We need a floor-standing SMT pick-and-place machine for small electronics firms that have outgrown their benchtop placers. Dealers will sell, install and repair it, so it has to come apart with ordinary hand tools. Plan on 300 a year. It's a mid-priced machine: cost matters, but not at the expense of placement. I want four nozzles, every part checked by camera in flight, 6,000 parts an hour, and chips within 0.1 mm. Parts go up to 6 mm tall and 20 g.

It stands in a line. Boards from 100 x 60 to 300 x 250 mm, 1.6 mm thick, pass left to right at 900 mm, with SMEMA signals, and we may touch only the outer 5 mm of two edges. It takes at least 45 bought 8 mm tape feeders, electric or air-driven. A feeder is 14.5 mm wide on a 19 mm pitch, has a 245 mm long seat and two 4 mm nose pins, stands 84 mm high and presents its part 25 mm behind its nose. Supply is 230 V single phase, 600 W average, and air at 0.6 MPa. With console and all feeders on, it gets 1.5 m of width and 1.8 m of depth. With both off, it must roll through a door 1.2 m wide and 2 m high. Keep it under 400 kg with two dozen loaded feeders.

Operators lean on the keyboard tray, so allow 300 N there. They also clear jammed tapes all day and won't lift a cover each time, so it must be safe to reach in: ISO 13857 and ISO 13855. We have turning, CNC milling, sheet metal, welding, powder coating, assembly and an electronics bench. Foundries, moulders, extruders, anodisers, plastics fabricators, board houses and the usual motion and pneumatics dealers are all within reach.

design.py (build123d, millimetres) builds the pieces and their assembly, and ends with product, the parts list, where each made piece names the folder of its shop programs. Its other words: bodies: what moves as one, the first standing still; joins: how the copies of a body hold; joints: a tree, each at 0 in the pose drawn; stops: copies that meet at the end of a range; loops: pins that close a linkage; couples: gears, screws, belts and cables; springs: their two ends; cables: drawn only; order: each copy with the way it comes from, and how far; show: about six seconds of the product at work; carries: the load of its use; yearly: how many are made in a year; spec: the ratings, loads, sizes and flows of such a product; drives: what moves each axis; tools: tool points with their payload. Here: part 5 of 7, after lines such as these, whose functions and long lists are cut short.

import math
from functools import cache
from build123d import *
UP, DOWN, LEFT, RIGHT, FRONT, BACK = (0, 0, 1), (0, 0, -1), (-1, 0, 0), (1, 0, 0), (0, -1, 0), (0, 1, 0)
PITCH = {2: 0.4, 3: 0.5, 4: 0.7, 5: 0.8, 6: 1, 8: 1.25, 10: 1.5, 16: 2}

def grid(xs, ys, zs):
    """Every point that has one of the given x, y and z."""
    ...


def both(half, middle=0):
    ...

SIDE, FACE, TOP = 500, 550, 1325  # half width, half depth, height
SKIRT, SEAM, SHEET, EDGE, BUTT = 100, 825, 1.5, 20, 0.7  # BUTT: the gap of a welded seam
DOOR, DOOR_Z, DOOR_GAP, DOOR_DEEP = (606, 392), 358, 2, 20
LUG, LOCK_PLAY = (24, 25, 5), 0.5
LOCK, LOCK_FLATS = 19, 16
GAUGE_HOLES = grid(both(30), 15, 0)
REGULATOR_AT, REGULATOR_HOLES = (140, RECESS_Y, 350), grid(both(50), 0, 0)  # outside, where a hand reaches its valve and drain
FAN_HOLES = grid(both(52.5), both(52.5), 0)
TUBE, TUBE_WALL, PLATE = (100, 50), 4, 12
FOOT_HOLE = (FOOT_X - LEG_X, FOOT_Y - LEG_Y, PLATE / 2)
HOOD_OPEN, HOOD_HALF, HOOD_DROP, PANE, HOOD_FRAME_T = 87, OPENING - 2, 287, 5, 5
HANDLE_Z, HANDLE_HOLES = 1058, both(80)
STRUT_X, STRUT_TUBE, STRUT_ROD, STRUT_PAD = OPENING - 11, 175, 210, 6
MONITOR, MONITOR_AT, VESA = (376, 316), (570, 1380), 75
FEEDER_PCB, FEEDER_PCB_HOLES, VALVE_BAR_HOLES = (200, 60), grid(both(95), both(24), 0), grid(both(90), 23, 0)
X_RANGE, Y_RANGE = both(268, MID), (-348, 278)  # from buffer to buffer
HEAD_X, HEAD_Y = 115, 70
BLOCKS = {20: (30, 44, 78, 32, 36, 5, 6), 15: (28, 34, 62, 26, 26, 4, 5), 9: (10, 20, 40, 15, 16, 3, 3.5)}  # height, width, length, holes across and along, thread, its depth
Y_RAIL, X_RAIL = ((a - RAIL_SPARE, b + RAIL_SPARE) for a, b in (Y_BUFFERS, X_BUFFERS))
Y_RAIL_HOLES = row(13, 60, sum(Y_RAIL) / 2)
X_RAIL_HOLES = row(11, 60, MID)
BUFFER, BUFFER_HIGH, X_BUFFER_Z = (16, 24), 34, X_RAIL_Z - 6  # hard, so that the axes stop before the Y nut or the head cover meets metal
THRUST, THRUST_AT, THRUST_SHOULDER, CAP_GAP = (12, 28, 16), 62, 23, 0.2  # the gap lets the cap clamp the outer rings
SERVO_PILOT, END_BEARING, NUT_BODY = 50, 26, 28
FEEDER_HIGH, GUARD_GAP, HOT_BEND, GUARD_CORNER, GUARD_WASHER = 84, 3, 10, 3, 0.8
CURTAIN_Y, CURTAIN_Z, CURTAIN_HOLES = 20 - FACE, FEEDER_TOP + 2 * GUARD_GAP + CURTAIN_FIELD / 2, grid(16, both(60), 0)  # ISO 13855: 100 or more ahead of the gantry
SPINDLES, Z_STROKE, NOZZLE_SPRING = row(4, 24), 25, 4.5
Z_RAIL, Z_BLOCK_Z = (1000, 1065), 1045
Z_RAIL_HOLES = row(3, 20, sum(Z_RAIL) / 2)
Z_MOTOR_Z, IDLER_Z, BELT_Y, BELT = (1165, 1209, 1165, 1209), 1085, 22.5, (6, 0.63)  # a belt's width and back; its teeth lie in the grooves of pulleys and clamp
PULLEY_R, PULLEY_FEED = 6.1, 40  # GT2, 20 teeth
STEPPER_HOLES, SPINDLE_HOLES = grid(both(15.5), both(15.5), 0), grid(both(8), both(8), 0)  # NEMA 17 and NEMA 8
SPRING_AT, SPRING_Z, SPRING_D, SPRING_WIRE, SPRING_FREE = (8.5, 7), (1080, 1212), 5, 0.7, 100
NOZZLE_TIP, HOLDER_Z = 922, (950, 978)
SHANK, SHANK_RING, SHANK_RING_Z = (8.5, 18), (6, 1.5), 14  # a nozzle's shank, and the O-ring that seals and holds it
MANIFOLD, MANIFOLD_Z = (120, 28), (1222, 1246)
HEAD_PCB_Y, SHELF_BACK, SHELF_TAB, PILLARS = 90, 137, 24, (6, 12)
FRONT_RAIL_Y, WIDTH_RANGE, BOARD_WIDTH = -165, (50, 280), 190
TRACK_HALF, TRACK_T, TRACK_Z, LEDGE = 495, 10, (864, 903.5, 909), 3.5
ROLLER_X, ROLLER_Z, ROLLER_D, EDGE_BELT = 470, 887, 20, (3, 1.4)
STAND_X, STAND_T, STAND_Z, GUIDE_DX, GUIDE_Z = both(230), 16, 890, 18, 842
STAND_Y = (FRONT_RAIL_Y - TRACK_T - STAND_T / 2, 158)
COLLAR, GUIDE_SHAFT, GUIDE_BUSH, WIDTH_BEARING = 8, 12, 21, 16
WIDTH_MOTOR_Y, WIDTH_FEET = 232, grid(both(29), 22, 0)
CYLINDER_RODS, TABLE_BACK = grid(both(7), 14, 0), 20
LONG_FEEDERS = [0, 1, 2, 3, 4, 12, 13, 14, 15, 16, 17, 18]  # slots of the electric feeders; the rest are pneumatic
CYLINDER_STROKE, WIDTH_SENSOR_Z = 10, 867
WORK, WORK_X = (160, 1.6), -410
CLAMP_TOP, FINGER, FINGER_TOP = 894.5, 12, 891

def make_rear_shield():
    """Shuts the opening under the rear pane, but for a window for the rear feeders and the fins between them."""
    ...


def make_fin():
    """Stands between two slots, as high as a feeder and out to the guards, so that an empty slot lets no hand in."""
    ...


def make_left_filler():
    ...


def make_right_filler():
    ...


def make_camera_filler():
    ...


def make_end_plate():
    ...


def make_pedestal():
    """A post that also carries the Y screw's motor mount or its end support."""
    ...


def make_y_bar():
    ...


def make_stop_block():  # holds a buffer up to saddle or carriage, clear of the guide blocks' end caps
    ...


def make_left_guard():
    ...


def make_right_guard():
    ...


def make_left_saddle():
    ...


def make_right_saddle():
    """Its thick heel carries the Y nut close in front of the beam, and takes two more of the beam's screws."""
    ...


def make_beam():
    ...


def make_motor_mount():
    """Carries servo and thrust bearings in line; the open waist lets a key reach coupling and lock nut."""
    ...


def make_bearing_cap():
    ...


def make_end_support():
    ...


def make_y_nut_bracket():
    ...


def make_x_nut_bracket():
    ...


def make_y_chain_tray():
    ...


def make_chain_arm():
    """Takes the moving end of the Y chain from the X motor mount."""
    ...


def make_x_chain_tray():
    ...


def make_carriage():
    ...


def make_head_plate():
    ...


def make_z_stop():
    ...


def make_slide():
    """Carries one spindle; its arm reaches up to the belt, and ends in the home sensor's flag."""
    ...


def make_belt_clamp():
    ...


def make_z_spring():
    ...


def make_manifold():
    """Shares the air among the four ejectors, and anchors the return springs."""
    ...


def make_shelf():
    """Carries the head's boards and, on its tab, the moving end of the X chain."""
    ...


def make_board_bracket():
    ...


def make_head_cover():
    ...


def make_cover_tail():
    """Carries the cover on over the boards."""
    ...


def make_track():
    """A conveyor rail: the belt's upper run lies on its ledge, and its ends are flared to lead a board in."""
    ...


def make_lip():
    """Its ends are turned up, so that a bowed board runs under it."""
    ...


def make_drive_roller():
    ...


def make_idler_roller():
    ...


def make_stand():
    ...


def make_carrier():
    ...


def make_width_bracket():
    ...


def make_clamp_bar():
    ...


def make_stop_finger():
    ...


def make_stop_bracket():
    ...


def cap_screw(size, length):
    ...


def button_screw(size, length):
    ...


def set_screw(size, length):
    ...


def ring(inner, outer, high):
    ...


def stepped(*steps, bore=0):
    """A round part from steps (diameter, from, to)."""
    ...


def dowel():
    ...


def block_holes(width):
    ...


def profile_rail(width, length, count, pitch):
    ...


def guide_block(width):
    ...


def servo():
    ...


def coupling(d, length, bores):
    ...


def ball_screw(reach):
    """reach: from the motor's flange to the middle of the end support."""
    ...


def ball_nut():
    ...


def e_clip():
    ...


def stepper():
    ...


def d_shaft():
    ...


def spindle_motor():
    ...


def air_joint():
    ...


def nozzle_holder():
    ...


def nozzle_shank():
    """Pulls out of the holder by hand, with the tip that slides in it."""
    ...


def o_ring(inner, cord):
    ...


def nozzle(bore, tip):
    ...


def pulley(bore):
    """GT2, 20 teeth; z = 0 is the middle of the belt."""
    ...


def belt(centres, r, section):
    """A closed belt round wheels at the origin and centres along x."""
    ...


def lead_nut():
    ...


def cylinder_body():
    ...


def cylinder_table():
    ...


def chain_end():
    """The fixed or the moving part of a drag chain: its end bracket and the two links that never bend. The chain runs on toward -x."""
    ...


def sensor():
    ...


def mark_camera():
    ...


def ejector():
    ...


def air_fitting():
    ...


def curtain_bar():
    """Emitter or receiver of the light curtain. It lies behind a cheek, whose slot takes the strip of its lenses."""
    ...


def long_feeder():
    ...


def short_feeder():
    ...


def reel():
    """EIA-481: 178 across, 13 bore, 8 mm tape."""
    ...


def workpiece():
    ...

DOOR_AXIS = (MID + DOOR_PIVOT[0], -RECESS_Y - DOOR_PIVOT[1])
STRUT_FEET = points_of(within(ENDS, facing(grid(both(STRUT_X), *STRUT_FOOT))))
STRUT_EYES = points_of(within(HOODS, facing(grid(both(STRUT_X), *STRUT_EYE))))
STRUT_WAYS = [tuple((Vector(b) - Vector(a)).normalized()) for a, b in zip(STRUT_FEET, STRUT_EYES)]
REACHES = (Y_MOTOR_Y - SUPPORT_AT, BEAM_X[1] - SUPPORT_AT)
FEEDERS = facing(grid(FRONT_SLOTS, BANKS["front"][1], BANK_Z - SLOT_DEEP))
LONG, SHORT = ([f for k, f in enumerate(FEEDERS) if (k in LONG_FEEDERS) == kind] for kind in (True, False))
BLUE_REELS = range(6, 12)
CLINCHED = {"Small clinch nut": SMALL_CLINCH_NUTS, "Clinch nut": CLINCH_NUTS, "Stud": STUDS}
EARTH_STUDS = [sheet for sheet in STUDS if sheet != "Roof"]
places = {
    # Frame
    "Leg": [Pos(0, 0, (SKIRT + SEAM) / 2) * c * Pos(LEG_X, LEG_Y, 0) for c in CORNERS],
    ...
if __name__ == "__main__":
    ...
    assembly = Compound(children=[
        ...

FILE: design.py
        *[p * make_pedestal() for p in places["Pedestal"]],  # Pedestal
        *[p * cap_screw(8, 35) for p in places["Post screw"]],  # Post screw
        *[p * dowel() for p in places["Post dowel"]],  # Post dowel
        *[p * make_end_plate() for p in places["End plate"]],  # End plate
        *[p * button_screw(4, 10) for p in places["End plate screw"]],  # End plate screw
        *[p * make_y_bar() for p in places["Y bar"]],  # Y bar
        *[p * cap_screw(8, 50) for p in places["Bar screw"]],  # Bar screw
        *[p * make_left_guard() for p in places["Left guard"]],  # Left guard
        *[p * make_right_guard() for p in places["Right guard"]],  # Right guard
        *[p * button_screw(4, 14) for p in places["Guard screw"]],  # Guard screw
        *[p * profile_rail(20, Y_RAIL[1] - Y_RAIL[0], len(Y_RAIL_HOLES), 60) for p in places["Y rail"]],  # Y rail
        *[p * cap_screw(5, 20) for p in places["Y rail screw"]],  # Y rail screw
        *[p * guide_block(20) for p in places["Y block"]],  # Y block
        *[p * make_stop_block() for p in places["Stop block"]],  # Stop block
        *[p * stepped((BUFFER[0], 0, BUFFER[1]), (5, -10, 0)) for p in places["Buffer"]],  # Buffer
        *[p * cap_screw(5, 20) for p in places["Buffer screw"]],  # Buffer screw
        *[p * make_left_saddle() for p in places["Left saddle"]],  # Left saddle
        *[p * make_right_saddle() for p in places["Right saddle"]],  # Right saddle
        *[p * cap_screw(5, 12) for p in places["Saddle screw"]],  # Saddle screw
        *[p * dowel() for p in places["Saddle dowel"]],  # Saddle dowel
        *[p * make_beam() for p in places["Beam"]],  # Beam
        *[p * cap_screw(6, 40) for p in places["Beam screw"]],  # Beam screw
        *[p * profile_rail(15, X_RAIL[1] - X_RAIL[0], len(X_RAIL_HOLES), 60) for p in places["X rail"]],  # X rail
        *[p * cap_screw(4, 20) for p in places["X rail screw"]],  # X rail screw
        *[p * guide_block(15) for p in places["X block"]],  # X block
        *[p * make_motor_mount() for p in places["Motor mount"]],  # Motor mount
        *[p * cap_screw(5, 50) for p in places["Mount screw"]],  # Mount screw
        *[p * dowel() for p in places["Drive dowel"]],  # Drive dowel
        *[p * servo() for p in places["Servo"]],  # Servo
        *[p * stepped((14, -70, 30)) for p in places["Servo rotor"]],  # Servo rotor
        *[p * cap_screw(5, 16) for p in places["Servo screw"]],  # Servo screw
        *[p * coupling(30, 36, (14, 10)) for p in places["Coupling"]],  # Coupling
        *[p * ring(17.7, *THRUST[1:]) for p in places["Thrust outer ring"]],  # Thrust outer ring
        *[p * ring(THRUST[0], 17.1, THRUST[2]) for p in places["Thrust inner ring"]],  # Thrust inner ring
        *[p * make_bearing_cap() for p in places["Bearing cap"]],  # Bearing cap
        *[p * cap_screw(4, 16) for p in places["Cap screw"]],  # Cap screw
        *[p * stepped((20, -12, -4), (16, -4, 0), bore=THRUST[0]) for p in places["Lock nut"]],  # Lock nut
        *[p * ball_screw(REACHES[0]) for p in places["Y screw"]],  # Y screw
        *[p * ball_screw(REACHES[1]) for p in places["X screw"]],  # X screw
        *[p * ball_nut() for p in places["Y nut"]],  # Y nut
        *[p * ball_nut() for p in places["X nut"]],  # X nut
        *[p * make_y_nut_bracket() for p in places["Y nut bracket"]],  # Y nut bracket
        *[p * make_x_nut_bracket() for p in places["X nut bracket"]],  # X nut bracket
        *[p * cap_screw(5, 20) for p in places["Nut screw"]],  # Nut screw
        *[p * cap_screw(5, 25) for p in places["Y bracket screw"]],  # Y bracket screw
        *[p * make_end_support() for p in places["End support"]],  # End support
        *[p * cap_screw(5, 30) for p in places["Support screw"]],  # Support screw
        *[p * ring(15.7, END_BEARING, 8) for p in places["End outer ring"]],  # End outer ring
        *[p * ring(10, 15.1, 8) for p in places["End inner ring"]],  # End inner ring
        *[p * e_clip() for p in places["End clip"]],  # End clip
        *[p * sensor() for p in places["Sensor"]],  # Sensor
        *[p * cap_screw(3, 10) for p in places["Sensor screw"]],  # Sensor screw
        *[p * make_y_chain_tray() for p in places["Y chain tray"]],  # Y chain tray
        *[p * make_x_chain_tray() for p in places["X chain tray"]],  # X chain tray
        *[p * make_chain_arm() for p in places["Chain arm"]],  # Chain arm
        *[p * cap_screw(4, 10) for p in places["Tray screw"]],  # Tray screw
        *[p * chain_end() for p in places["Chain end"]],  # Chain end
        *[p * button_screw(4, 8) for p in places["Chain screw"]],  # Chain screw
        *[p * make_carriage() for p in places["Carriage"]],  # Carriage
        *[p * cap_screw(4, 8) for p in places["Carriage screw"]],  # Carriage screw
        *[p * cap_screw(5, 12) for p in places["X bracket screw"]],  # X bracket screw
        *[p * dowel() for p in places["Head dowel"]],  # Head dowel
        *[p * make_head_plate() for p in places["Head plate"]],  # Head plate
        *[p * cap_screw(5, 16) for p in places["Head screw"]],  # Head screw
        *[p * profile_rail(9, Z_RAIL[1] - Z_RAIL[0], len(Z_RAIL_HOLES), 20) for p in places["Z rail"]],  # Z rail
        *[p * cap_screw(3, 8) for p in places["Z rail screw"]],  # Z rail screw
        *[p * guide_block(9) for p in places["Z block"]],  # Z block
        *[p * make_z_stop() for p in places["Z stop"]],  # Z stop
        *[p * cap_screw(3, 12) for p in places["Z stop screw"]],  # Z stop screw
        *[p * stepper() for p in places["Z motor"]],  # Z motor
        *[p * d_shaft() for p in places["Z motor shaft"]],  # Z motor shaft
        *[p * cap_screw(3, 10) for p in places["Z motor screw"]],  # Z motor screw
        *[p * pulley(5) for p in places["Z pulley"]],  # Z pulley
        *[p * set_screw(3, 6) for p in places["Z pulley screw"]],  # Z pulley screw
        *[p * stepped((7, -5.5, -4.8), (5, -4.8, 4.5), (7, 4.5, 5.2), bore=3.2) for p in places["Z idler hub"]],  # Z idler hub
        *[p * stepped((18, -4.5, -3.5), (2 * PULLEY_R, -3.5, 3.5), (18, 3.5, 4.2), bore=5.06) for p in places["Z idler"]],  # Z idler
        *[p * cap_screw(3, 20) for p in places["Z idler screw"]],  # Z idler screw
        *[p * belt(Z_MOTOR_Z[0] - IDLER_Z, PULLEY_R, BELT) for p in places["Short belt"]],  # Short belt
        *[p * belt(Z_MOTOR_Z[1] - IDLER_Z, PULLEY_R, BELT) for p in places["Long belt"]],  # Long belt
        *[p * make_slide() for p in places["Slide"]],  # Slide
        *[p * cap_screw(3, 10) for p in places["Slide screw"]],  # Slide screw
        *[p * make_belt_clamp() for p in places["Belt clamp"]],  # Belt clamp
        *[p * cap_screw(2, 8) for p in places["Clamp screw"]],  # Clamp screw
        *[p * stepped((2, -5, 0), (3.5, 0, 1.4), (2, 1.4, 6.6), (3.5, 6.6, 8)) for p in places["Spring pin"]],  # Spring pin
        *[p * make_z_spring() for p in places["Z spring"]],  # Z spring
        *[p * stepped((3, -5, 0), (4, 0, MANIFOLD_Z[0] - SPRING_Z[1])) for p in places["Spring anchor"]],  # Spring anchor
        *[p * spindle_motor() for p in places["Spindle motor"]],  # Spindle motor
        *[p * stepped((5, -16, 38), bore=2) for p in places["Spindle shaft"]],  # Spindle shaft
        *[p * air_joint() for p in places["Air joint"]],  # Air joint
        *[p * cap_screw(2, 8) for p in places["Spindle screw"]],  # Spindle screw
        *[p * nozzle_holder() for p in places["Nozzle holder"]],  # Nozzle holder
        *[p * nozzle_shank() for p in places["Nozzle shank"]],  # Nozzle shank
        *[p * o_ring(*SHANK_RING) for p in places["Nozzle ring"]],  # Nozzle ring
        *[p * nozzle(0.6, 1.2) for p in places["Nozzle"]],  # Nozzle
        *[p * nozzle(3.2, 5) for p in places["Large nozzle"]],  # Large nozzle
        *[p * set_screw(3, 4) for p in places["Holder screw"]],  # Holder screw
        *[p * make_manifold() for p in places["Manifold"]],  # Manifold
        *[p * cap_screw(4, 35) for p in places["Manifold screw"]],  # Manifold screw
        *[p * set_screw(10, 6) for p in places["Gallery plug"]],  # Gallery plug
        *[p * air_fitting() for p in places["Air fitting"]],  # Air fitting
        *[p * ejector() for p in places["Ejector"]],  # Ejector
        *[p * cap_screw(3, 20) for p in places["Ejector screw"]],  # Ejector screw
        *[p * mark_camera() for p in places["Mark camera"]],  # Mark camera
        *[p * cap_screw(3, 16) for p in places["Mark camera screw"]],  # Mark camera screw
        *[p * make_shelf() for p in places["Shelf"]],  # Shelf
        *[p * cap_screw(4, 12) for p in places["Shelf screw"]],  # Shelf screw
        *[p * make_board_bracket() for p in places["Board bracket"]],  # Board bracket
        *[p * cap_screw(4, 8) for p in places["Board bracket screw"]],  # Board bracket screw
        *[p * make_head_cover() for p in places["Head cover"]],  # Head cover
        *[p * make_cover_tail() for p in places["Cover tail"]],  # Cover tail
        *[p * button_screw(3, 5) for p in places["Head cover screw"]],  # Head cover screw
        *[p * make_stand() for p in places["Stand"]],  # Stand
        *[p * cap_screw(5, 25) for p in places["Stand screw"]],  # Stand screw
        *[p * ring(0, GUIDE_SHAFT, STAND_Y[1] - STAND_Y[0] + STAND_T) for p in places["Guide shaft"]],  # Guide shaft
        *[p * set_screw(4, 8) for p in places["Shaft screw"]],  # Shaft screw
        *[p * ring(GUIDE_SHAFT, 24, COLLAR) for p in places["Stop collar"]],  # Stop collar
        *[p * make_carrier() for p in places["Carrier"]],  # Carrier
        *[p * ring(GUIDE_SHAFT + 0.04, GUIDE_BUSH, 30) for p in places["Linear bush"]],  # Linear bush
        *[p * ring(0, 8, WIDTH_MOTOR_Y - 25 - STAND_Y[0] + 18) for p in places["Width screw"]],  # Width screw
        *[p * lead_nut() for p in places["Width nut"]],  # Width nut
        *[p * cap_screw(3, 12) for p in places["Width nut screw"]],  # Width nut screw
        *[p * stepped((18, 0, 1), (WIDTH_BEARING, -4, 0), bore=11.2) for p in places["Width outer ring"]],  # Width outer ring
        *[p * ring(8, 10.6, 5) for p in places["Width inner ring"]],  # Width inner ring
        *[p * stepped((10.5, 0, 1), (18, 1, 9), bore=8) for p in places["Screw collar"]],  # Screw collar
        *[p * pulley(8) for p in places["Width pulley"]],  # Width pulley
        *[p * set_screw(3, 4) for p in places["Width pulley screw"]],  # Width pulley screw
        *[p * belt(STAND_X[1] - STAND_X[0], PULLEY_R, BELT) for p in places["Width belt"]],  # Width belt
        *[p * make_width_bracket() for p in places["Width bracket"]],  # Width bracket
        *[p * coupling(19, 24, (5, 8)) for p in places["Width coupling"]],  # Width coupling
        *[p * stepper() for p in places["Conveyor motor"]],  # Conveyor motor
        *[p * d_shaft() for p in places["Conveyor motor shaft"]],  # Conveyor motor shaft
        *[p * cap_screw(3, 6) for p in places["Width motor screw"]],  # Width motor screw
        *[p * make_track() for p in places["Track"]],  # Track
        *[p * cap_screw(4, 25) for p in places["Track screw"]],  # Track screw
        *[p * cap_screw(3, 10) for p in places["Track motor screw"]],  # Track motor screw
        *[p * make_drive_roller() for p in places["Drive roller"]],  # Drive roller
        *[p * set_screw(3, 5) for p in places["Roller screw"]],  # Roller screw
        *[p * make_idler_roller() for p in places["Idler roller"]],  # Idler roller
        *[p * ring(9.1, 16, 5) for p in places["Idler outer ring"]],  # Idler outer ring
        *[p * ring(5, 8.5, 5) for p in places["Idler inner ring"]],  # Idler inner ring
        *[p * ring(5.2, 8, 0.8) for p in places["Idler shim"]],  # Idler shim
        *[p * cap_screw(5, 16) for p in places["Idler screw"]],  # Idler screw
        *[p * belt(2 * ROLLER_X, ROLLER_D / 2, EDGE_BELT) for p in places["Edge belt"]],  # Edge belt
        *[p * make_lip() for p in places["Lip"]],  # Lip
        *[p * button_screw(3, 8) for p in places["Lip screw"]],  # Lip screw
        *[p * cylinder_body() for p in places["Clamp cylinder"]],  # Clamp cylinder
        *[p * cylinder_table() for p in places["Clamp table"]],  # Clamp table
        *[p * cylinder_body() for p in places["Stop cylinder"]],  # Stop cylinder
        *[p * cylinder_table() for p in places["Stop table"]],  # Stop table
        *[p * cap_screw(3, 30) for p in places["Cylinder screw"]],  # Cylinder screw
        *[p * make_clamp_bar() for p in places["Clamp bar"]],  # Clamp bar
        *[p * make_stop_finger() for p in places["Stop finger"]],  # Stop finger
        *[p * make_stop_bracket() for p in places["Stop bracket"]],  # Stop bracket
        *[p * cap_screw(3, 16) for p in places["Table screw"]],  # Table screw
        *[p * workpiece() for p in places["Workpiece"]],  # Workpiece
        *[p * curtain_bar() for p in places["Curtain emitter"]],  # Curtain emitter
        *[p * curtain_bar() for p in places["Curtain receiver"]],  # Curtain receiver
        *[p * button_screw(4, 10) for p in places["Curtain screw"]],  # Curtain screw
        *[p * make_rear_shield() for p in places["Rear shield"]],  # Rear shield
        *[p * make_fin() for p in places["Fin"]],  # Fin
        *[p * make_left_filler() for p in places["Left filler"]],  # Left filler
        *[p * make_right_filler() for p in places["Right filler"]],  # Right filler
        *[p * make_camera_filler() for p in places["Camera filler"]],  # Camera filler
        *[p * ring(4.3, 9, GUARD_WASHER) for p in places["Shield washer"]],  # Shield washer
        *[p * ring(4.3, 9, GUARD_WASHER) for p in places["Filler washer"]],  # Filler washer
        *[p * button_screw(4, 16) for p in places["Filler screw"]],  # Filler screw
        *[p * long_feeder() for p in places["Electric feeder"]],  # Electric feeder
        *[p * short_feeder() for p in places["Pneumatic feeder"]],  # Pneumatic feeder
        *[p * reel() for p in places["White reel"]],  # White reel
        *[p * reel() for p in places["Blue reel"]],  # Blue reel
    ])


# ---- The product
STEEL, DC01, ALUMINIUM, SHEET_ALUMINIUM = "mild steel S235", "steel DC01", "aluminium 6061-T6", "aluminium 5052-H32"
WHITE, BLACK, BLACK_PLASTIC, RED = "#e9e8e2 paint", "black anodised", "black plastic", "#c8202a plastic"
SERVO = "AC servo motor 400 W, 60 mm flange, 1.27 N m, 3000 rpm, 17-bit encoder"
STEPPER = "stepper motor NEMA 17, 0.4 N m, 24 V 1.2 A"
SPINDLE = "hollow-shaft stepper motor NEMA 8 with rotary air joint, 0.018 N m, 24 V 0.6 A"
NOZZLE = "set of quick-change nozzles, 0.6 and 3.2 mm bore, each with shank, O-ring and sprung tip, 4.5 mm travel"
Y_BALL_SCREW, X_BALL_SCREW = (f"ground ball screw 16 x 20 with nut, {length} long" for length in (771, 695))
LEAD_SCREW = "lead screw T8 x 2 with brass nut"
GUIDE_20, GUIDE_15, GUIDE_9 = (f"linear guide {name}, rail and preloaded blocks" for name in ("HGH20CA", "HGH15CA", "MGN9H"))
THRUST_PAIR = "paired angular-contact ball bearing 7001 DF, 12 x 28 x 16"
IDLER = "GT2 idler pulley with ball bearings, 20 teeth"
CYLINDER = "double-acting twin-rod air cylinder, bore 10, stroke 10, with flow controls"
GAS_STRUT = "gas strut with eyes, 60 N, 365 long"
STACK_LIGHT = "three-colour signal tower, LED, 24 V 3 W"
MAIN_SWITCH = "rotary isolator for front mounting, 2 poles, 230 V 20 A"
SCREEN = "17 inch monitor, VESA 75, 230 V 25 W"


def made(folder, material, finish, *threads):
    return {"folder": folder, "material": material, "finish": finish, **({"threads": list(threads)} if threads else {})}


def bought(name, finish, grams, *threads):
    return {"bought": name, "finish": finish, "grams": grams, **({"threads": list(threads)} if threads else {})}


def thread(d, start, end, male=True, pitch=None):
    return {"male": male, "d": d, "pitch": pitch or PITCH[d], "from": [0, 0, start], "to": [0, 0, end]}


def holes(points, way, d, depth):
    return [{"male": False, "d": d, "pitch": PITCH[d], "from": list(p), "to": [a - depth * b for a, b in zip(p, way)]} for p in points]


def each(*names):
    """All copies of these pieces; a name that ends in a number is one copy."""
    return [copy for name in names for copy in ([f"{name}-{k + 1}" for k in range(len(places[name]))] if name in places else [name])]


def share(k, parts, *names):
    """The kth of so many equal shares of these pieces' copies."""
    return [copy for name in names for n in [len(places[name]) // parts] for copy in each(name)[k * n:(k + 1) * n]]


def spot(copy, point=(0, 0, 0)):
    """Where a point of a copy lies in the machine."""
    name, _, number = copy.rpartition("-")
    return list((places[name][int(number) - 1] * Pos(point)).position)


def pairs(kind, firsts, seconds):
    """Joins copies one to one, or all of the first to a single second."""
    return [[a, b, kind] for a, b in zip(firsts, seconds * len(firsts) if len(seconds) == 1 else seconds)]


def joint(name, kind, base, at, axis, limits=None, **more):
    return {"name": name, "type": kind, "on": base, "moves": name, "at": list(at), "axis": list(axis), **({"range": list(limits)} if limits else {}), **more}


def put(copies, way=None, travel=60, **more):
    return {"put": each(*copies) if isinstance(copies, list) else each(copies), **({"from": list(way), "travel": travel} if way else {}), **more}


def screws(copies, travel=None, side=UP):
    """Steps that drive screws or press pins, each along its own axis."""
    ways = {}
    for copy in each(*copies) if isinstance(copies, list) else each(copies):
        ways.setdefault(tuple(round(b - a, 6) for a, b in zip(spot(copy), spot(copy, side))), []).append(copy)
    return [put(alike, way, travel or 40) for way, alike in ways.items()]


def clinched(sheet, *kinds):
    """The self-clinching nuts and studs in a sheet."""
    return [copy for kind in kinds or CLINCHED for copy, host in zip(each(kind), (name for name, spots in CLINCHED[kind].items() for _ in spots)) if host == sheet]


def clinch(sheet):
    """A sheet, and the steps that press its nuts and studs in."""
    return put(sheet), screws(clinched(sheet, "Small clinch nut", "Clinch nut"), 20), screws(clinched(sheet, "Stud"), 20, DOWN)


def earth(sheet):
    return [screws(f"{name}-{EARTH_STUDS.index(sheet) + 1}", 20) for name in ("Earth lug", "Stud nut")]


def group(name, *steps):
    return {"group": name, "steps": flat(steps)}


def flat(steps):
    return [s for step in steps for s in (flat(step) if isinstance(step, (list, tuple)) else [step])]

pieces = {
    "Leg": made("leg", STEEL, WHITE),
    "Side rail": made("side_rail", STEEL, WHITE),
    "Cross rail": made("cross_rail", STEEL, WHITE),
    "Foot plate": made("foot_plate", STEEL, WHITE, *holes([FOOT_HOLE], UP, 16, PLATE)),
    "Leg cap": made("leg_cap", STEEL, WHITE),
    "Pad": made("pad", STEEL, WHITE),
    "Foot": bought("levelling foot M16, 100 mm", "chrome", 520, thread(16, 52, 135)),
    "Foot pad": bought("levelling foot M16, 100 mm", "#e8702a plastic", 90),
    "Foot nut": {"bought": "ISO4032 M16"},
    "Castor": bought("stem castor M10, 62 mm wheel, 120 kg", BLACK_PLASTIC, 380, thread(10, 0, 11)),
    "Left leg cover": made("left_leg_cover", DC01, WHITE),
    "Right leg cover": made("right_leg_cover", DC01, WHITE),
    "Left rear leg cover": made("left_rear_leg_cover", DC01, WHITE),
    "Right rear leg cover": made("right_rear_leg_cover", DC01, WHITE),
    "Front wall": made("front_wall", DC01, WHITE),
    "Rear wall": made("rear_wall", DC01, WHITE),
    "Floor": made("floor", DC01, WHITE),
    "Isolator cup": made("isolator_cup", DC01, WHITE),
    "Door lug": made("door_lug", STEEL, WHITE),
    "Door keeper": made("door_keeper", STEEL, WHITE),
    "Left panel": made("left_panel", DC01, WHITE),
    "Right panel": made("right_panel", DC01, WHITE),
    "Panel screw": {"bought": "ISO7380 M4x6"},
    "Leg plate": made("leg_plate", DC01, WHITE),
    "Air plate": made("air_plate", DC01, WHITE),
    "Plate screw": {"bought": "ISO7380 M3x5"},
    "Desk bush": {**bought("snap bush for a 19 mm hole", BLACK_PLASTIC, 0.6), "material": "PA6"},
    "Gauge": bought("panel pressure gauge 40 mm, 0 to 1 MPa, with push-in fitting", "dark grey plastic", 90, *holes(GAUGE_HOLES, UP, 4, 7)),
    "Gauge screw": {"bought": "ISO7380 M4x8"},
    "Regulator": bought("air service unit G1/4: lockable shut-off, filter regulator with drain, pressure switch and 24 V soft-start dump valve, 0.5 to 0.6 MPa", "dark grey plastic", 900, *holes(REGULATOR_HOLES, DOWN, 4, 10)),
    "Regulator screw": {"bought": "ISO7380 M4x8"},
    "Door": made("door", DC01, WHITE),
    "Door pin": bought("shoulder screw 6 x 2.2, M5", "stainless steel", 3, thread(5, 0, -LUG[2])),
    "Door washer": bought("nylon washer 6.2 x 12 x 0.5", "white plastic", 0.1),
    "Lock barrel": bought("quarter-turn cam lock 19 mm", "chrome", 35, thread(LOCK, -SHEET, 3, pitch=1)),
    "Lock cam": bought("quarter-turn cam lock 19 mm", "blackened steel", 30),
    "Lock bezel": bought("ring nut M19x1", "chrome", 6, thread(LOCK, 0, 3, False, 1)),
    "Isolator body": bought(MAIN_SWITCH, BLACK_PLASTIC, 120),
    "Isolator plate": bought(MAIN_SWITCH, "#f0b400 plastic", 15),
    "Isolator screw": {"bought": "ISO7380 M3x6"},
    "Isolator knob": bought(MAIN_SWITCH, RED, 20),
    "Fan": bought("fan 120 x 25, 24 V 4 W", BLACK_PLASTIC, 160, *holes(FAN_HOLES, UP, 4, 25)),
    "Fan screw": {"bought": "ISO7380 M4x12"},
    "Mains gland": bought("cable gland M20 with strain relief", BLACK_PLASTIC, 12, thread(20, 0, -10, pitch=1.5)),
    "Valve gland": bought("cable gland M20 with a seal for two leads", BLACK_PLASTIC, 12, thread(20, 0, -10, pitch=1.5)),
    "Air inlet": bought("bulkhead push-in union for 10 mm tube, M20", "nickel", 40, thread(20, 0, -10, pitch=1.5)),
    "Inlet nut": bought("lock nut M20x1.5", "nickel", 8, thread(20, 0, 5, False, 1.5)),
    "SMEMA socket": bought("circular flange socket, 14 ways, shell 17, for the SMEMA signals, 24 V", BLACK_PLASTIC, 18),
    "SMEMA screw": {"bought": "ISO7380 M3x6"},
    "Small clinch nut": {"bought": "CLINCH M3"},
    "Clinch nut": {"bought": "CLINCH M4"},
    "Stud": {"bought": "STUD M4x10", "finish": WHITE},
    "Stud nut": {"bought": "ISO4032 M4"},
    "Chassis": made("chassis", "galvanised steel DX51D", "zinc steel"),
    "Chassis screw": {"bought": "ISO7380 M4x8"},
    "Servo drive": bought("AC servo drive 230 V 400 W, 2.8 A rated, 8.4 A peak, with its own control supply, brake resistor and two STO inputs", "dark grey plastic", 900),
    "Power supply": bought("power supply 230 V to 24 V 14.6 A 350 W, fused", "aluminium", 760),
    "Mains filter": bought("mains filter 230 V 10 A", "nickel", 300),
    "Computer": bought("industrial computer with RS485 and a motion card that has position-compare outputs and relay I/O, 230 V 90 W", "black paint", 3200),
    "Valve island": bought("valve island, three 5/2 valves and four plain outlets, 24 V 1 W each", "light grey plastic", 380),
    "Unit screw": {"bought": "ISO4762 M4x6"},
    "DIN rail": bought("DIN rail 35 x 7.5", "zinc steel", 145),
    "Terminals": bought("DIN rail terminal blocks, 12 ways, 230 V 20 A", "light grey plastic", 110),
    "Earth bar": bought("earth terminal blocks, 10 ways", "#8ab820 plastic", 120),
    "Breaker": bought("circuit breaker, 2 poles, 230 V C10", "white plastic", 210),
    "Contactor": bought("contactor 230 V 12 A with mirror contact, coil 24 V", "dark grey plastic", 350),
    "Safety relay": bought("safety relay 24 V, six two-channel inputs for contacts or a light curtain, 10 ms, feedback loop, three safe outputs with off-delay", "#f0b400 plastic", 300),
    "Fuse block": bought("fuse terminal blocks, 10 ways, 24 V, with through terminals for 0 V, RS485 and the strobe trigger", "light grey plastic", 170),
    "Earth screw": {"bought": "ISO4762 M4x6"},
    "Earth lug": bought("toothed ring terminal M4 for the earth wire", "brass", 0.4),
    "Short pillar": bought("hexagon spacer M3 x 6, male and female", "brass", 1, thread(3, 0, -4), thread(3, PILLARS[0], 0.5, False)),
    "Stepper board": made("stepper_board", "FR4", "green plastic"),
    "Board screw": {"bought": "ISO4762 M3x6"},
    "Left deck": made("left_deck", DC01, WHITE),
    "Right deck": made("right_deck", DC01, WHITE),
    "Deck bush": {**bought("snap bush for a 60 x 24 slot", BLACK_PLASTIC, 3), "material": "PA6"},
    "Left cover": made("left_cover", DC01, WHITE),
    "Right cover": made("right_cover", DC01, WHITE),
    "Vent panel": made("vent_panel", DC01, WHITE),
    "Port cover": made("port_cover", DC01, WHITE),
    "Vent panel screw": {"bought": "ISO7380 M3x5"},
    "Hatch": made("hatch", DC01, WHITE),
    "Left cheek": made("left_cheek", DC01, WHITE),
    "Right cheek": made("right_cheek", DC01, WHITE),
    "Ball corner": {**bought("weld-in ball corner R20 x 1.5", WHITE, 7), "material": DC01},
    "Cover foot": made("cover_foot", STEEL, WHITE),
    "Strut pad": made("strut_pad", STEEL, WHITE),
    "Cover washer": {"bought": "ISO7089 M6"},
    "Cover screw": {"bought": "ISO4762 M6x16"},
    "Tray backing": made("tray_backing", STEEL, WHITE),
    "Tray stay": made("tray_stay", STEEL, WHITE),
    "Stay screw": {"bought": "ISO4762 M6x20"},
    "Arm backing": made("arm_backing", STEEL, WHITE),
    "Roof": made("roof", DC01, WHITE),
    "Roof screw": {"bought": "ISO4762 M4x6"},
    "Lamp": bought("LED bar lamp 24 V 6 W", "white plastic", 140),
    "Tower pole": bought(STACK_LIGHT, "white plastic", 180, thread(22, 0, -14, pitch=1.5)),
    "Green lamp": bought(STACK_LIGHT, "#18b038 plastic", 40),
    "Amber lamp": bought(STACK_LIGHT, "#f5a000 plastic", 40),
    "Red lamp": bought(STACK_LIGHT, RED, 45),
    "Panel nut": bought("panel nut M22x1.5", BLACK_PLASTIC, 3, thread(22, 0, 5, False, 1.5)),
    "Pane": made("pane", "acrylic", "#1e90f0 plastic"),
    "Hood frame": made("hood_frame", STEEL, WHITE),
    "Hood screw": {"bought": "ISO7380 M4x10"},
    "Handle": bought("bow handle, 160 mm centres", BLACK, 55, *holes(grid(HANDLE_HOLES, 0, 0), DOWN, 4, 10)),
    "Handle screw": {"bought": "ISO7380 M4x12"},
    "Roof leaf": bought("butt hinge 50 x 54", "stainless steel", 45),
    "Hood leaf": bought("butt hinge 50 x 54", "stainless steel", 35),
    "Roof leaf screw": {"bought": "ISO7380 M4x8"},
    "Hood leaf screw": {"bought": "ISO7380 M4x14"},
    "Strut tube": bought(GAS_STRUT, "black paint", 85),
    "Strut rod": bought(GAS_STRUT, "blackened steel", 45),
    "Strut foot pin": bought("shoulder screw 6 x 10, M5 x 6", "stainless steel", 4, thread(5, 0, -STRUT_PAD)),
    "Strut eye pin": bought("shoulder screw 6 x 8, M5 x 5", "stainless steel", 4, thread(5, 0, -HOOD_FRAME_T)),
    "Hood stop": bought("hood stop block 32 x 16 x 12", "#d8dca0 plastic", 7),
    "Hood switch": bought("inductive safety switch, two outputs, 24 V, surely on within 3.2 mm of steel and surely off beyond 6", "#e8702a plastic", 25),
    "Stop screw": {"bought": "ISO4762 M3x8"},
    "Button plate": made("button_plate", SHEET_ALUMINIUM, BLACK),
    "Button plate screw": {"bought": "ISO7380 M3x5"},
    "Stop disc": bought("emergency stop disc 60 mm", "#f0c800 plastic", 5),
    "Stop button": bought("emergency stop button 22 mm, two break contacts, 24 V", RED, 45, thread(22, 0, -14, pitch=1.5)),
    "Power button": bought("push button 16 mm, blue, 24 V", "#5aa0f0 plastic", 12, thread(16, 0, -12, pitch=1)),
    "Run button": bought("push button 16 mm, 24 V", "stainless steel", 12, thread(16, 0, -12, pitch=1)),
    "Halt button": bought("push button 16 mm, red, 24 V", RED, 12, thread(16, 0, -12, pitch=1)),
    "Button nut": bought("panel nut M16x1", "nickel", 3, thread(16, 0, 3, False, 1)),
    "Monitor arm": made("monitor_arm", STEEL, WHITE),
    "Monitor": bought(SCREEN, "dark grey plastic", 2100, *holes(grid(both(VESA / 2), both(VESA / 2), 0), DOWN, 4, 10)),
    "Screen": bought(SCREEN, "#dfe6f5 plastic", 600),
    "Monitor bush": {**bought("snap bush for a 19 mm hole", BLACK_PLASTIC, 0.6), "material": "PA6"},
    "Monitor screw": {"bought": "ISO4762 M4x12"},
    "Tray": made("tray", DC01, WHITE),
    "Tray rim": made("tray_rim", DC01, WHITE),
    "Tray flange": made("tray_flange", STEEL, WHITE),
    "Tray arm": made("tray_arm", STEEL, WHITE),
    "Tray spar": made("tray_spar", STEEL, WHITE),
    "Tray gusset": made("tray_gusset", DC01, WHITE),
    "Tray bush": {**bought("snap bush for a 19 mm hole in 2 mm sheet", BLACK_PLASTIC, 0.6), "material": "PA6"},
    "Flange screw": {"bought": "ISO4762 M5x16"},
    "Arm screw": {"bought": "ISO4762 M5x12"},
    "Keyboard": bought("compact USB keyboard", "dark grey plastic", 420),
    "Mouse": bought("USB mouse", BLACK_PLASTIC, 85),
    "Bed": made("bed", ALUMINIUM, BLACK),
    "Bed shim": bought("laminated shim washer 11 x 36 x 1", "steel", 7),
    "Bed bush": {**bought("snap bush for a 52 mm hole in a 20 mm plate", BLACK_PLASTIC, 7), "material": "PA6"},
    "Bed screw": {"bought": "ISO4762 M10x20"},
    "Bed dowel": {"bought": "ISO2338 6x16"},
    "Diamond pin": bought("diamond locating pin 6 f6 x 16", "steel", 3),
    "Front bank": made("front_bank", ALUMINIUM, BLACK),
    "Rear bank": made("rear_bank", ALUMINIUM, BLACK),
    "Bank screw": {"bought": "ISO4762 M6x25"},
    "Front fence": made("front_fence", ALUMINIUM, BLACK),
    "Rear fence": made("rear_fence", ALUMINIUM, BLACK),
    "Fence screw": {"bought": "ISO4762 M5x20"},
    "Port strip": made("port_strip", DC01, "#1548b0 paint"),
    "Strip screw": {"bought": "ISO7380 M4x10"},
    "Valve bar": bought("manifold with 13 solenoid valves 3/2, 10 mm wide, 24 V 1 W each, and push-in fittings", BLACK_PLASTIC, 450, *holes(VALVE_BAR_HOLES, DOWN, 4, 10)),
    "Valve bar screw": {"bought": "ISO7380 M4x8"},
    "Socket bar": made("socket_bar", SHEET_ALUMINIUM, BLACK),
    "Socket screw": {"bought": "ISO7380 M3x5"},
    "Long pillar": bought("hexagon spacer M3 x 12, male and female", "brass", 2, thread(3, 0, -5), thread(3, PILLARS[1], PILLARS[1] - 8, False)),
    "Feeder board": made("feeder_board", "FR4", "green plastic"),
    "Feeder board screw": {"bought": "ISO4762 M3x6"},
    "Camera housing": made("camera_housing", ALUMINIUM, BLACK),
    "Housing screw": {"bought": "ISO4762 M4x40"},
    "Part camera": bought("global-shutter USB camera, 5 MP, with trigger input and lens", "black paint", 110),
    "Camera screw": {"bought": "ISO4762 M3x10"},
    "Ring light": made("ring_light", "FR4", "white plastic"),
    "Ring screw": {"bought": "ISO4762 M3x6"},
    "Light cone": made("light_cone", "acetal (POM)", "white plastic"),
    "Cover glass": {**bought("anti-reflection coated window glass, 2 mm thick", "clear", 22), "material": "glass"},
    "Reject bin": made("reject_bin", DC01, "black paint"),
    "Bin end": made("bin_end", DC01, "black paint"),
    "Bin magnet": bought("ferrite disc magnet 15 x 3", "dark grey plastic", 2.6),
    "Bracket screw": {"bought": "ISO4762 M5x12"},
    "Post": made("post", ALUMINIUM, BLACK),
    "Pedestal": made("pedestal", ALUMINIUM, BLACK),
    "Post screw": {"bought": "ISO4762 M8x35"},
    "Post dowel": {"bought": "ISO2338 6x16"},
    "End plate": made("end_plate", SHEET_ALUMINIUM, BLACK),
    "End plate screw": {"bought": "ISO7380 M4x10"},
    "Y bar": made("y_bar", ALUMINIUM, BLACK),
    "Bar screw": {"bought": "ISO4762 M8x50"},
    "Left guard": made("left_guard", DC01, "black paint"),
    "Right guard": made("right_guard", DC01, "black paint"),
    "Guard screw": {"bought": "ISO7380 M4x14"},
    "Y rail": bought(GUIDE_20, "steel", 1740),
    "Y rail screw": {"bought": "ISO4762 M5x20"},
    "Y block": bought(GUIDE_20, "steel", 300, *holes(block_holes(20), UP, *BLOCKS[20][5:])),
    "Stop block": made("stop_block", ALUMINIUM, BLACK),
    "Buffer": bought("solid polyurethane buffer 16 x 24 with M5 stud, 95 Shore A, 11 J in 7 mm", "#d8cc70 plastic", 9, thread(5, 0, -10)),
    "Buffer screw": {"bought": "ISO4762 M5x20"},
    "Left saddle": made("left_saddle", ALUMINIUM, BLACK),
    "Right saddle": made("right_saddle", ALUMINIUM, BLACK),
    "Saddle screw": {"bought": "ISO4762 M5x12"},
    "Saddle dowel": {"bought": "ISO2338 6x16"},
    "Beam": made("beam", ALUMINIUM, BLACK),
    "Beam screw": {"bought": "ISO4762 M6x40"},
    "X rail": bought(GUIDE_15, "steel", 980),
    "X rail screw": {"bought": "ISO4762 M4x20"},
    "X block": bought(GUIDE_15, "steel", 180, *holes(block_holes(15), UP, *BLOCKS[15][5:])),
    "Motor mount": made("motor_mount", ALUMINIUM, BLACK),
    "Mount screw": {"bought": "ISO4762 M5x50"},
    "Drive dowel": {"bought": "ISO2338 6x16"},
    "Servo": bought(SERVO, "black paint", 1230),
    "Servo rotor": bought(SERVO, "steel", 120),
    "Servo screw": {"bought": "ISO4762 M5x16"},
    "Coupling": bought("disc coupling 30 x 36, clamp hubs 14 and 10", "aluminium", 60),
    "Thrust outer ring": bought(THRUST_PAIR, "steel", 34),
    "Thrust inner ring": bought(THRUST_PAIR, "steel", 14),
    "Bearing cap": made("bearing_cap", ALUMINIUM, BLACK),
    "Cap screw": {"bought": "ISO4762 M4x16"},
    "Lock nut": bought("bearing lock nut M12x1 with locking screw", "blackened steel", 14, thread(12, -12, 0, False, 1)),
    "Y screw": bought(Y_BALL_SCREW, "steel", 1130, thread(12, 50, THRUST_AT + 2, pitch=1)),
    "X screw": bought(X_BALL_SCREW, "steel", 1020, thread(12, 50, THRUST_AT + 2, pitch=1)),
    "Y nut": bought(Y_BALL_SCREW, "steel", 220),
    "X nut": bought(X_BALL_SCREW, "steel", 220),
    "Y nut bracket": made("y_nut_bracket", ALUMINIUM, BLACK),
    "X nut bracket": made("x_nut_bracket", ALUMINIUM, BLACK),
    "Nut screw": {"bought": "ISO4762 M5x20"},
    "Y bracket screw": {"bought": "ISO4762 M5x25"},
    "End support": made("end_support", ALUMINIUM, BLACK),
    "Support screw": {"bought": "ISO4762 M5x30"},
    "End outer ring": {"bought": "BEARING 6000"},
    "End inner ring": {"bought": "BEARING 6000"},
    "End clip": {"bought": "DIN6799 8"},
    "Sensor": bought("flat photoelectric sensor, NPN, range settable to 100 mm, 24 V", BLACK_PLASTIC, 4),
    "Sensor screw": {"bought": "ISO4762 M3x10"},
    "Y chain tray": made("y_chain_tray", STEEL, "black paint"),
    "X chain tray": made("x_chain_tray", SHEET_ALUMINIUM, BLACK),
    "Chain arm": made("chain_arm", STEEL, "black paint"),
    "Tray screw": {"bought": "ISO4762 M4x10"},
    "Chain end": bought("cable drag chain 17 x 34 with end brackets, R88 x 720 on Y and R63 x 580 on X; each end stands for half a chain", BLACK_PLASTIC, 115),
    "Chain screw": {"bought": "ISO7380 M4x8"},
    "Carriage": made("carriage", ALUMINIUM, BLACK),
    "Carriage screw": {"bought": "ISO4762 M4x8"},
    "X bracket screw": {"bought": "ISO4762 M5x12"},
    "Head dowel": {"bought": "ISO2338 6x16"},
    "Head plate": made("head_plate", ALUMINIUM, BLACK),
    "Head screw": {"bought": "ISO4762 M5x16"},
    "Z rail": bought(GUIDE_9, "steel", 25),
    "Z rail screw": {"bought": "ISO4762 M3x8"},
    "Z block": bought(GUIDE_9, "steel", 26, *holes(block_holes(9), UP, *BLOCKS[9][5:])),
    "Z stop": made("z_stop", "acetal (POM)", BLACK_PLASTIC),
    "Z stop screw": {"bought": "ISO4762 M3x12"},
    "Z motor": bought(STEPPER, "black paint", 272, *holes(STEPPER_HOLES, UP, 3, 4.5)),
    "Z motor shaft": bought(STEPPER, "steel", 8),
    "Z motor screw": {"bought": "ISO4762 M3x10"},
    "Z pulley": bought("GT2 pulley, 20 teeth, bore 5", "aluminium", 5, *holes(grid(0, -8, 7), FRONT, 3, 5.5)),
    "Z pulley screw": {"bought": "ISO4026 M3x6"},
    "Z idler hub": bought(IDLER, "steel", 1),
    "Z idler": bought(IDLER, "aluminium", 4),
    "Z idler screw": {"bought": "ISO4762 M3x20"},
    "Short belt": {**bought("GT2 toothed belt 200 x 6", "black rubber", 2), "material": "rubber"},
    "Long belt": {**bought("GT2 toothed belt 288 x 6", "black rubber", 3), "material": "rubber"},
    "Slide": made("slide", ALUMINIUM, BLACK),
    "Slide screw": {"bought": "ISO4762 M3x10"},
    "Belt clamp": made("belt_clamp", "aluminium 6063-T6", "aluminium"),
    "Clamp screw": {"bought": "ISO4762 M2x8"},
    "Spring pin": bought("spring anchor post M2 with groove", "stainless steel", 0.5, thread(2, 0, -5)),
    "Z spring": made("z_spring", "stainless steel 304", "stainless steel"),
    "Spring anchor": bought("spring anchor post M3 with eye", "stainless steel", 1, thread(3, 0, -5)),
    "Spindle motor": bought(SPINDLE, "black paint", 55, *holes(SPINDLE_HOLES, DOWN, 2, 2.5)),
    "Spindle shaft": bought(SPINDLE, "steel", 7),
    "Air joint": bought(SPINDLE, "nickel", 6),
    "Spindle screw": {"bought": "ISO4762 M2x8"},
    "Nozzle holder": bought("nozzle holder for a 5 mm hollow shaft, 8.5 mm socket", "brass", 13, *holes(grid(0, -6, HOLDER_Z[1] - HOLDER_Z[0] - 4), FRONT, 3, 3.5)),
    "Nozzle shank": bought(NOZZLE, "stainless steel", 4),
    "Nozzle ring": {**bought(NOZZLE, "black rubber", 0.1), "material": "rubber"},
    "Nozzle": bought(NOZZLE, "blackened steel", 4),
    "Large nozzle": bought(NOZZLE, "blackened steel", 4),
    "Holder screw": {"bought": "ISO4026 M3x4"},
    "Manifold": made("manifold", ALUMINIUM, "aluminium"),
    "Manifold screw": {"bought": "ISO4762 M4x35"},
    "Gallery plug": bought("sealing plug M10 with thread sealant", "brass", 3, thread(10, 0, -6)),
    "Air fitting": bought("push-in fitting M8 for 6 mm tube, with sealing ring", "nickel", 5, thread(8, 0, -6)),
    "Ejector": bought("vacuum ejector with gasket, vacuum and blow-off valves, blow-off relief valve set to 30 kPa and pressure switch, 24 V 2 W", "light grey plastic", 45),
    "Ejector screw": {"bought": "ISO4762 M3x20"},
    "Mark camera": bought("USB board camera with lens and ring light, 5 V 2 W", "black paint", 95, *holes(grid(both(10), 0, 0), FRONT, 3, 7)),
    "Mark camera screw": {"bought": "ISO4762 M3x16"},
    "Shelf": made("shelf", SHEET_ALUMINIUM, BLACK),
    "Shelf screw": {"bought": "ISO4762 M4x12"},
    "Board bracket": made("board_bracket", SHEET_ALUMINIUM, BLACK),
    "Board bracket screw": {"bought": "ISO4762 M4x8"},
    "Head cover": made("head_cover", SHEET_ALUMINIUM, "#1c2026 paint"),
    "Cover tail": made("cover_tail", SHEET_ALUMINIUM, "#1c2026 paint"),
    "Head cover screw": {"bought": "ISO7380 M3x5"},
    "Stand": made("stand", ALUMINIUM, BLACK),
    "Stand screw": {"bought": "ISO4762 M5x25"},
    "Guide shaft": bought("hardened linear shaft 12 h6", "chrome", 315),
    "Shaft screw": {"bought": "ISO4026 M4x8"},
    "Stop collar": bought("clamp collar 12 mm", "aluminium", 7),
    "Carrier": made("carrier", ALUMINIUM, BLACK),
    "Linear bush": bought("linear ball bush LM12UU", "steel", 32),
    "Width screw": bought(LEAD_SCREW, "stainless steel", 130),
    "Width nut": bought(LEAD_SCREW, "brass", 14),
    "Width nut screw": {"bought": "ISO4762 M3x12"},
    "Width outer ring": bought("flanged ball bearing F688", "steel", 3),
    "Width inner ring": bought("flanged ball bearing F688", "steel", 1),
    "Screw collar": bought("clamp collar 8 mm with bearing boss", "aluminium", 5),
    "Width pulley": bought("GT2 pulley, 20 teeth, bore 8", "aluminium", 4, *holes(grid(0, -8, 7), FRONT, 3, 4)),
    "Width pulley screw": {"bought": "ISO4026 M3x4"},
    "Width belt": {**bought("GT2 toothed belt 960 x 6", "black rubber", 9), "material": "rubber"},
    "Width bracket": made("width_bracket", DC01, "black paint"),
    "Width coupling": bought("disc coupling 19 x 24, clamp hubs 5 and 8", "aluminium", 14),
    "Conveyor motor": bought(STEPPER, "black paint", 272, *holes(STEPPER_HOLES, UP, 3, 4.5)),
    "Conveyor motor shaft": bought(STEPPER, "steel", 8),
    "Width motor screw": {"bought": "ISO4762 M3x6"},
    "Track": made("track", ALUMINIUM, BLACK),
    "Track screw": {"bought": "ISO4762 M4x25"},
    "Track motor screw": {"bought": "ISO4762 M3x10"},
    "Drive roller": made("drive_roller", ALUMINIUM, "aluminium"),
    "Roller screw": {"bought": "ISO4026 M3x5"},
    "Idler roller": made("idler_roller", ALUMINIUM, "aluminium"),
    "Idler outer ring": {"bought": "BEARING 625"},
    "Idler inner ring": {"bought": "BEARING 625"},
    "Idler shim": bought("shim washer 5 x 8 x 0.8", "steel", 0.2),
    "Idler screw": {"bought": "ISO4762 M5x16"},
    "Edge belt": {**bought("antistatic elastic flat belt 3 x 1.4, 1925 long, fitted with 1% stretch", "#20704a plastic", 13), "material": "rubber"},
    "Lip": made("lip", "stainless steel 304", "stainless steel"),
    "Lip screw": {"bought": "ISO7380 M3x8"},
    "Clamp cylinder": bought(CYLINDER, "aluminium", 95),
    "Clamp table": bought(CYLINDER, "aluminium", 25),
    "Stop cylinder": bought(CYLINDER, "aluminium", 95),
    "Stop table": bought(CYLINDER, "aluminium", 25),
    "Cylinder screw": {"bought": "ISO4762 M3x30"},
    "Clamp bar": made("clamp_bar", ALUMINIUM, "aluminium"),
    "Stop finger": made("stop_finger", "stainless steel 304", "stainless steel"),
    "Stop bracket": made("stop_bracket", DC01, "black paint"),
    "Table screw": {"bought": "ISO4762 M3x16"},
    "Workpiece": {**bought("pasted circuit board 160 x 190", "#1f9a5a plastic", 90), "prop": True},
    "Curtain emitter": bought("emitter of a type 4 safety light curtain, 14 mm resolution, 15 rays at 10 mm, 24 V 2 W", BLACK_PLASTIC, 90, *holes(CURTAIN_HOLES, UP, 4, 10)),
    "Curtain receiver": bought("receiver of a type 4 safety light curtain, 14 mm resolution, two safe outputs, 10 ms, 24 V 2 W", BLACK_PLASTIC, 90, *holes(CURTAIN_HOLES, UP, 4, 10)),
    "Curtain screw": {"bought": "ISO7380 M4x10"},
    "Rear shield": made("rear_shield", "acrylic", "clear"),
    "Fin": made("fin", SHEET_ALUMINIUM, BLACK),
    "Left filler": made("left_filler", "acrylic", "clear"),
    "Right filler": made("right_filler", "acrylic", "clear"),
    "Camera filler": made("camera_filler", "acrylic", "clear"),
    "Shield washer": {"bought": "ISO7089 M4"},
    "Filler washer": {"bought": "ISO7089 M4"},
    "Filler screw": {"bought": "ISO7380 M4x16"},
    "Electric feeder": bought("electric tape feeder 8 mm with reel holder and spring latch, 24 V", "#5c6c80 paint", 1250),
    "Pneumatic feeder": bought("pneumatic tape feeder 8 mm with reel holder and spring latch", "#6a6c74 paint", 1050),
    "White reel": {**bought("reel of parts, 178 x 8 mm", "#f0eee6 plastic", 120), "prop": True},
    "Blue reel": {**bought("reel of parts, 178 x 8 mm", "#1c2670 plastic", 120), "prop": True},
}

FOUR = range(len(SPINDLES))
ON_SLIDE = ["Z block", "Slide", "Slide screw", "Belt clamp", "Clamp screw", "Spring pin", "Spindle motor", "Air joint", "Spindle screw"]
ON_HOOD = ["Pane", "Hood frame", "Hood screw", "Handle", "Handle screw", "Hood leaf", "Hood leaf screw", "Strut eye pin"]
ON_SCREW = ["Servo rotor", "Coupling", "Thrust inner ring", "Lock nut", "End inner ring", "End clip"]
ON_DRIVE = ["Motor mount", "Mount screw", "Servo", "Servo screw", "Thrust outer ring", "Bearing cap", "Cap screw", "End support", "Support screw", "End outer ring"]
ON_TRACK = ["Track", "Track screw", "Track motor screw", "Idler inner ring", "Idler shim", "Idler screw", "Edge belt", "Lip", "Lip screw", "Clamp cylinder"]
ON_PCB = ["Short pillar", "Stepper board", "Board screw"]
Z_BELTS = ["Short belt-1", "Long belt-1", "Short belt-2", "Long belt-2"]
NOZZLES, Z_SENSORS = each("Nozzle", "Large nozzle"), slice(6, 10)
HOOD_NAMES, SIDES = ("front hood", "rear hood"), ("front", "rear")
FEEDER_COPIES = [f"Electric feeder-{LONG.index(f) + 1}" if k in LONG_FEEDERS else f"Pneumatic feeder-{SHORT.index(f) + 1}" for k, f in enumerate(FEEDERS)]
REEL_COPIES = [f"Blue reel-{k - BLUE_REELS[0] + 1}" if k in BLUE_REELS else f"White reel-{k + 1 - len(BLUE_REELS) * (k > BLUE_REELS[0])}" for k in range(len(FEEDERS))]

bodies = {
    "frame": [],
    "Y": each("Y block", "Left saddle", "Right saddle", "Saddle screw", "Saddle dowel", "Beam", "Beam screw", "X rail", "X rail screw", "Y nut", "Y nut bracket", "Y bracket screw", "X chain tray", "Chain arm", "Tray screw", "Chain end-2", "Chain end-3", "Diamond pin-5", "Diamond pin-7", "Diamond pin-9")
    + each("Drive dowel")[1::2] + share(2, 6, "Sensor", "Sensor screw") + clinched("X chain tray") + share(1, 2, *ON_DRIVE) + share(2, 3, "Stop block", "Buffer", "Buffer screw") + share(0, 2, "Nut screw") + each("Chain screw")[2:6],
    "X": each("X block", "X nut", "X nut bracket", "Carriage", "Carriage screw", "X bracket screw", "Head dowel", "Head plate", "Head screw", "Z rail", "Z rail screw", "Z stop", "Z stop screw", "Z motor", "Z motor screw", "Z idler hub", "Z idler screw",
              *Z_BELTS, "Z spring", "Spring anchor", "Manifold", "Manifold screw", "Gallery plug", "Air fitting", "Ejector", "Ejector screw", "Mark camera", "Mark camera screw", "Shelf", "Shelf screw", "Board bracket", "Board bracket screw", "Head cover", "Cover tail", "Head cover screw", "Chain end-4", "Diamond pin-6")
    + share(1, 2, "Nut screw") + [copy for k in (1, 2) for copy in share(k, 3, *ON_PCB)] + each("Sensor")[Z_SENSORS] + each("Sensor screw")[Z_SENSORS] + each("Chain screw")[6:],
    "Y screw": each("Y screw") + share(0, 2, *ON_SCREW),
    "X screw": each("X screw") + share(1, 2, *ON_SCREW),
    **{f"Z{k + 1}": share(k, 4, *ON_SLIDE) for k in FOUR},
    **{f"Z{k + 1} pulley": share(k, 4, "Z motor shaft", "Z pulley", "Z pulley screw") for k in FOUR},
    **{f"Z{k + 1} idler": share(k, 4, "Z idler") for k in FOUR},
    **{f"R{k + 1}": share(k, 4, "Spindle shaft", "Nozzle holder", "Holder screw", "Nozzle shank", "Nozzle ring") for k in FOUR},
    **{f"nozzle {k + 1}": [NOZZLES[k]] for k in FOUR},
    "width": each("Carrier", "Linear bush", "Width nut", "Width nut screw", "Conveyor motor-2") + share(1, 2, *ON_TRACK) + share(1, 3, "Cylinder screw"),
    "left width screw": share(0, 2, "Width screw", "Width inner ring", "Screw collar", "Width pulley", "Width pulley screw"),
    "right width screw": share(1, 2, "Width screw", "Width inner ring", "Screw collar", "Width pulley", "Width pulley screw") + each("Width coupling", "Conveyor motor shaft-3"),
    **{f"{side} belt": share(k, 2, "Drive roller", "Roller screw") + share(k, 3, "Conveyor motor shaft") for k, side in enumerate(SIDES)},
    **{f"{side} idler": share(k, 2, "Idler roller", "Idler outer ring") for k, side in enumerate(SIDES)},
    **{f"{side} clamp": share(k, 2, "Clamp table", "Clamp bar") + share(k, 3, "Table screw") for k, side in enumerate(SIDES)},
    "board stop": each("Stop table", "Stop finger") + share(2, 3, "Table screw"),
    "transport": each("Workpiece"),
    **{name: share(k, 2, *ON_HOOD) for k, name in enumerate(HOOD_NAMES)},
    **{f"strut {k + 1}": share(k, 4, "Strut tube") for k in range(4)},
    **{f"strut rod {k + 1}": share(k, 4, "Strut rod") for k in range(4)},
    "door": each("Door", "Lock barrel", "Lock bezel", "Stud-1", "Earth lug-1", "Stud nut-1"),
    **{f"lock {k + 1}": share(k, 2, "Lock cam") for k in range(2)},
}

X_LIMITS, Y_LIMITS, WIDTH_LIMITS = ([v - now for v in limits] for limits, now in ((X_RANGE, HEAD_X), (Y_RANGE, HEAD_Y), (WIDTH_RANGE, BOARD_WIDTH)))
TRANSPORT = SIDE + WORK[0] / 2 + 10 - WORK_X  # until the board has left
CLAMP_STROKE = TRACK_Z[1] - CLAMP_TOP  # up to the lips; a 1.6 mm board is met after 3.9 mm and clamped after 7.4
STRUT_STROKE = math.dist(STRUT_FEET[0], STRUT_EYES[0]) - math.dist(STRUT_FEET[2], STRUT_EYES[2])
joints = [
    joint("Y", "slide", "frame", spot("Y block-3"), BACK, Y_LIMITS),
    joint("X", "slide", "Y", spot("X block-1"), RIGHT, X_LIMITS),
    joint("Y screw", "hinge", "frame", spot("Thrust inner ring-1"), BACK),
    joint("X screw", "hinge", "Y", spot("Thrust inner ring-2"), RIGHT),
    *[joint(f"Z{k + 1}", "slide", "X", spot(f"Z block-{k + 1}"), UP, (-Z_STROKE, 0)) for k in FOUR],
    *[joint(f"Z{k + 1} pulley", "hinge", "X", spot(f"Z motor-{k + 1}"), BACK) for k in FOUR],
    *[joint(f"Z{k + 1} idler", "hinge", "X", spot(f"Z idler-{k + 1}"), BACK) for k in FOUR],
    *[joint(f"R{k + 1}", "hinge", f"Z{k + 1}", spot(f"Spindle motor-{k + 1}"), UP, both(180)) for k in FOUR],
    *[joint(f"nozzle {k + 1}", "slide", f"R{k + 1}", spot(f"Nozzle holder-{k + 1}"), UP, (0, NOZZLE_SPRING), holds_by="load") for k in FOUR],  # the spring inside the shank pushes it out
    joint("width", "slide", "frame", spot("Linear bush-1"), BACK, WIDTH_LIMITS, after={"transport": TRANSPORT}),
    joint("left width screw", "hinge", "frame", spot("Width inner ring-1"), BACK),
    joint("right width screw", "hinge", "frame", spot("Width inner ring-3"), BACK),
    *[joint(f"{side} belt", "hinge", base, spot(f"Drive roller-{k + 1}"), BACK) for k, (side, base) in enumerate(zip(SIDES, ("frame", "width")))],
    *[joint(f"{side} idler", "hinge", base, spot(f"Idler inner ring-{k + 1}"), BACK) for k, (side, base) in enumerate(zip(SIDES, ("frame", "width")))],
    *[joint(f"{side} clamp", "slide", base, spot(f"Clamp table-{k + 1}", (*CYLINDER_RODS[1][:2], 860)), UP, (0, CLAMP_STROKE)) for k, (side, base) in enumerate(zip(SIDES, ("frame", "width")))],
    joint("board stop", "slide", "frame", spot("Stop table-1", (*CYLINDER_RODS[1][:2], 860)), UP, (0, CYLINDER_STROKE)),
    joint("transport", "slide", "frame", spot("Workpiece-1"), RIGHT, (0, TRANSPORT), comes_out=True),  # the board lies loose on the edge belts, which carry it by friction
    joint("front hood", "hinge", "frame", spot("Roof leaf-2"), RIGHT, (0, HOOD_OPEN), holds_by=["Strut tube-1", "Strut rod-1"]),
    joint("rear hood", "hinge", "frame", spot("Roof leaf-5"), RIGHT, (0, HOOD_OPEN), holds_by=["Strut tube-3", "Strut rod-3"]),
    *[joint(f"strut {k + 1}", "hinge", "frame", STRUT_FEET[k], RIGHT) for k in range(4)],
    *[joint(f"strut rod {k + 1}", "slide", f"strut {k + 1}", STRUT_FEET[k], STRUT_WAYS[k], (-STRUT_STROKE, 0) if k < 2 else (0, STRUT_STROKE)) for k in range(4)],
    *[joint(f"lock {k + 1}", "hinge", "door", spot(f"Lock cam-{k + 1}"), FRONT, (0, 90), holds_by=[f"Lock cam-{k + 1}", f"Lock barrel-{k + 1}"]) for k in range(2)],
    joint("door", "hinge", "frame", (*DOOR_AXIS, DOOR_Z), DOWN, (0, 90), after={"lock 1": 90, "lock 2": 90}, holds_by="hand"),
]
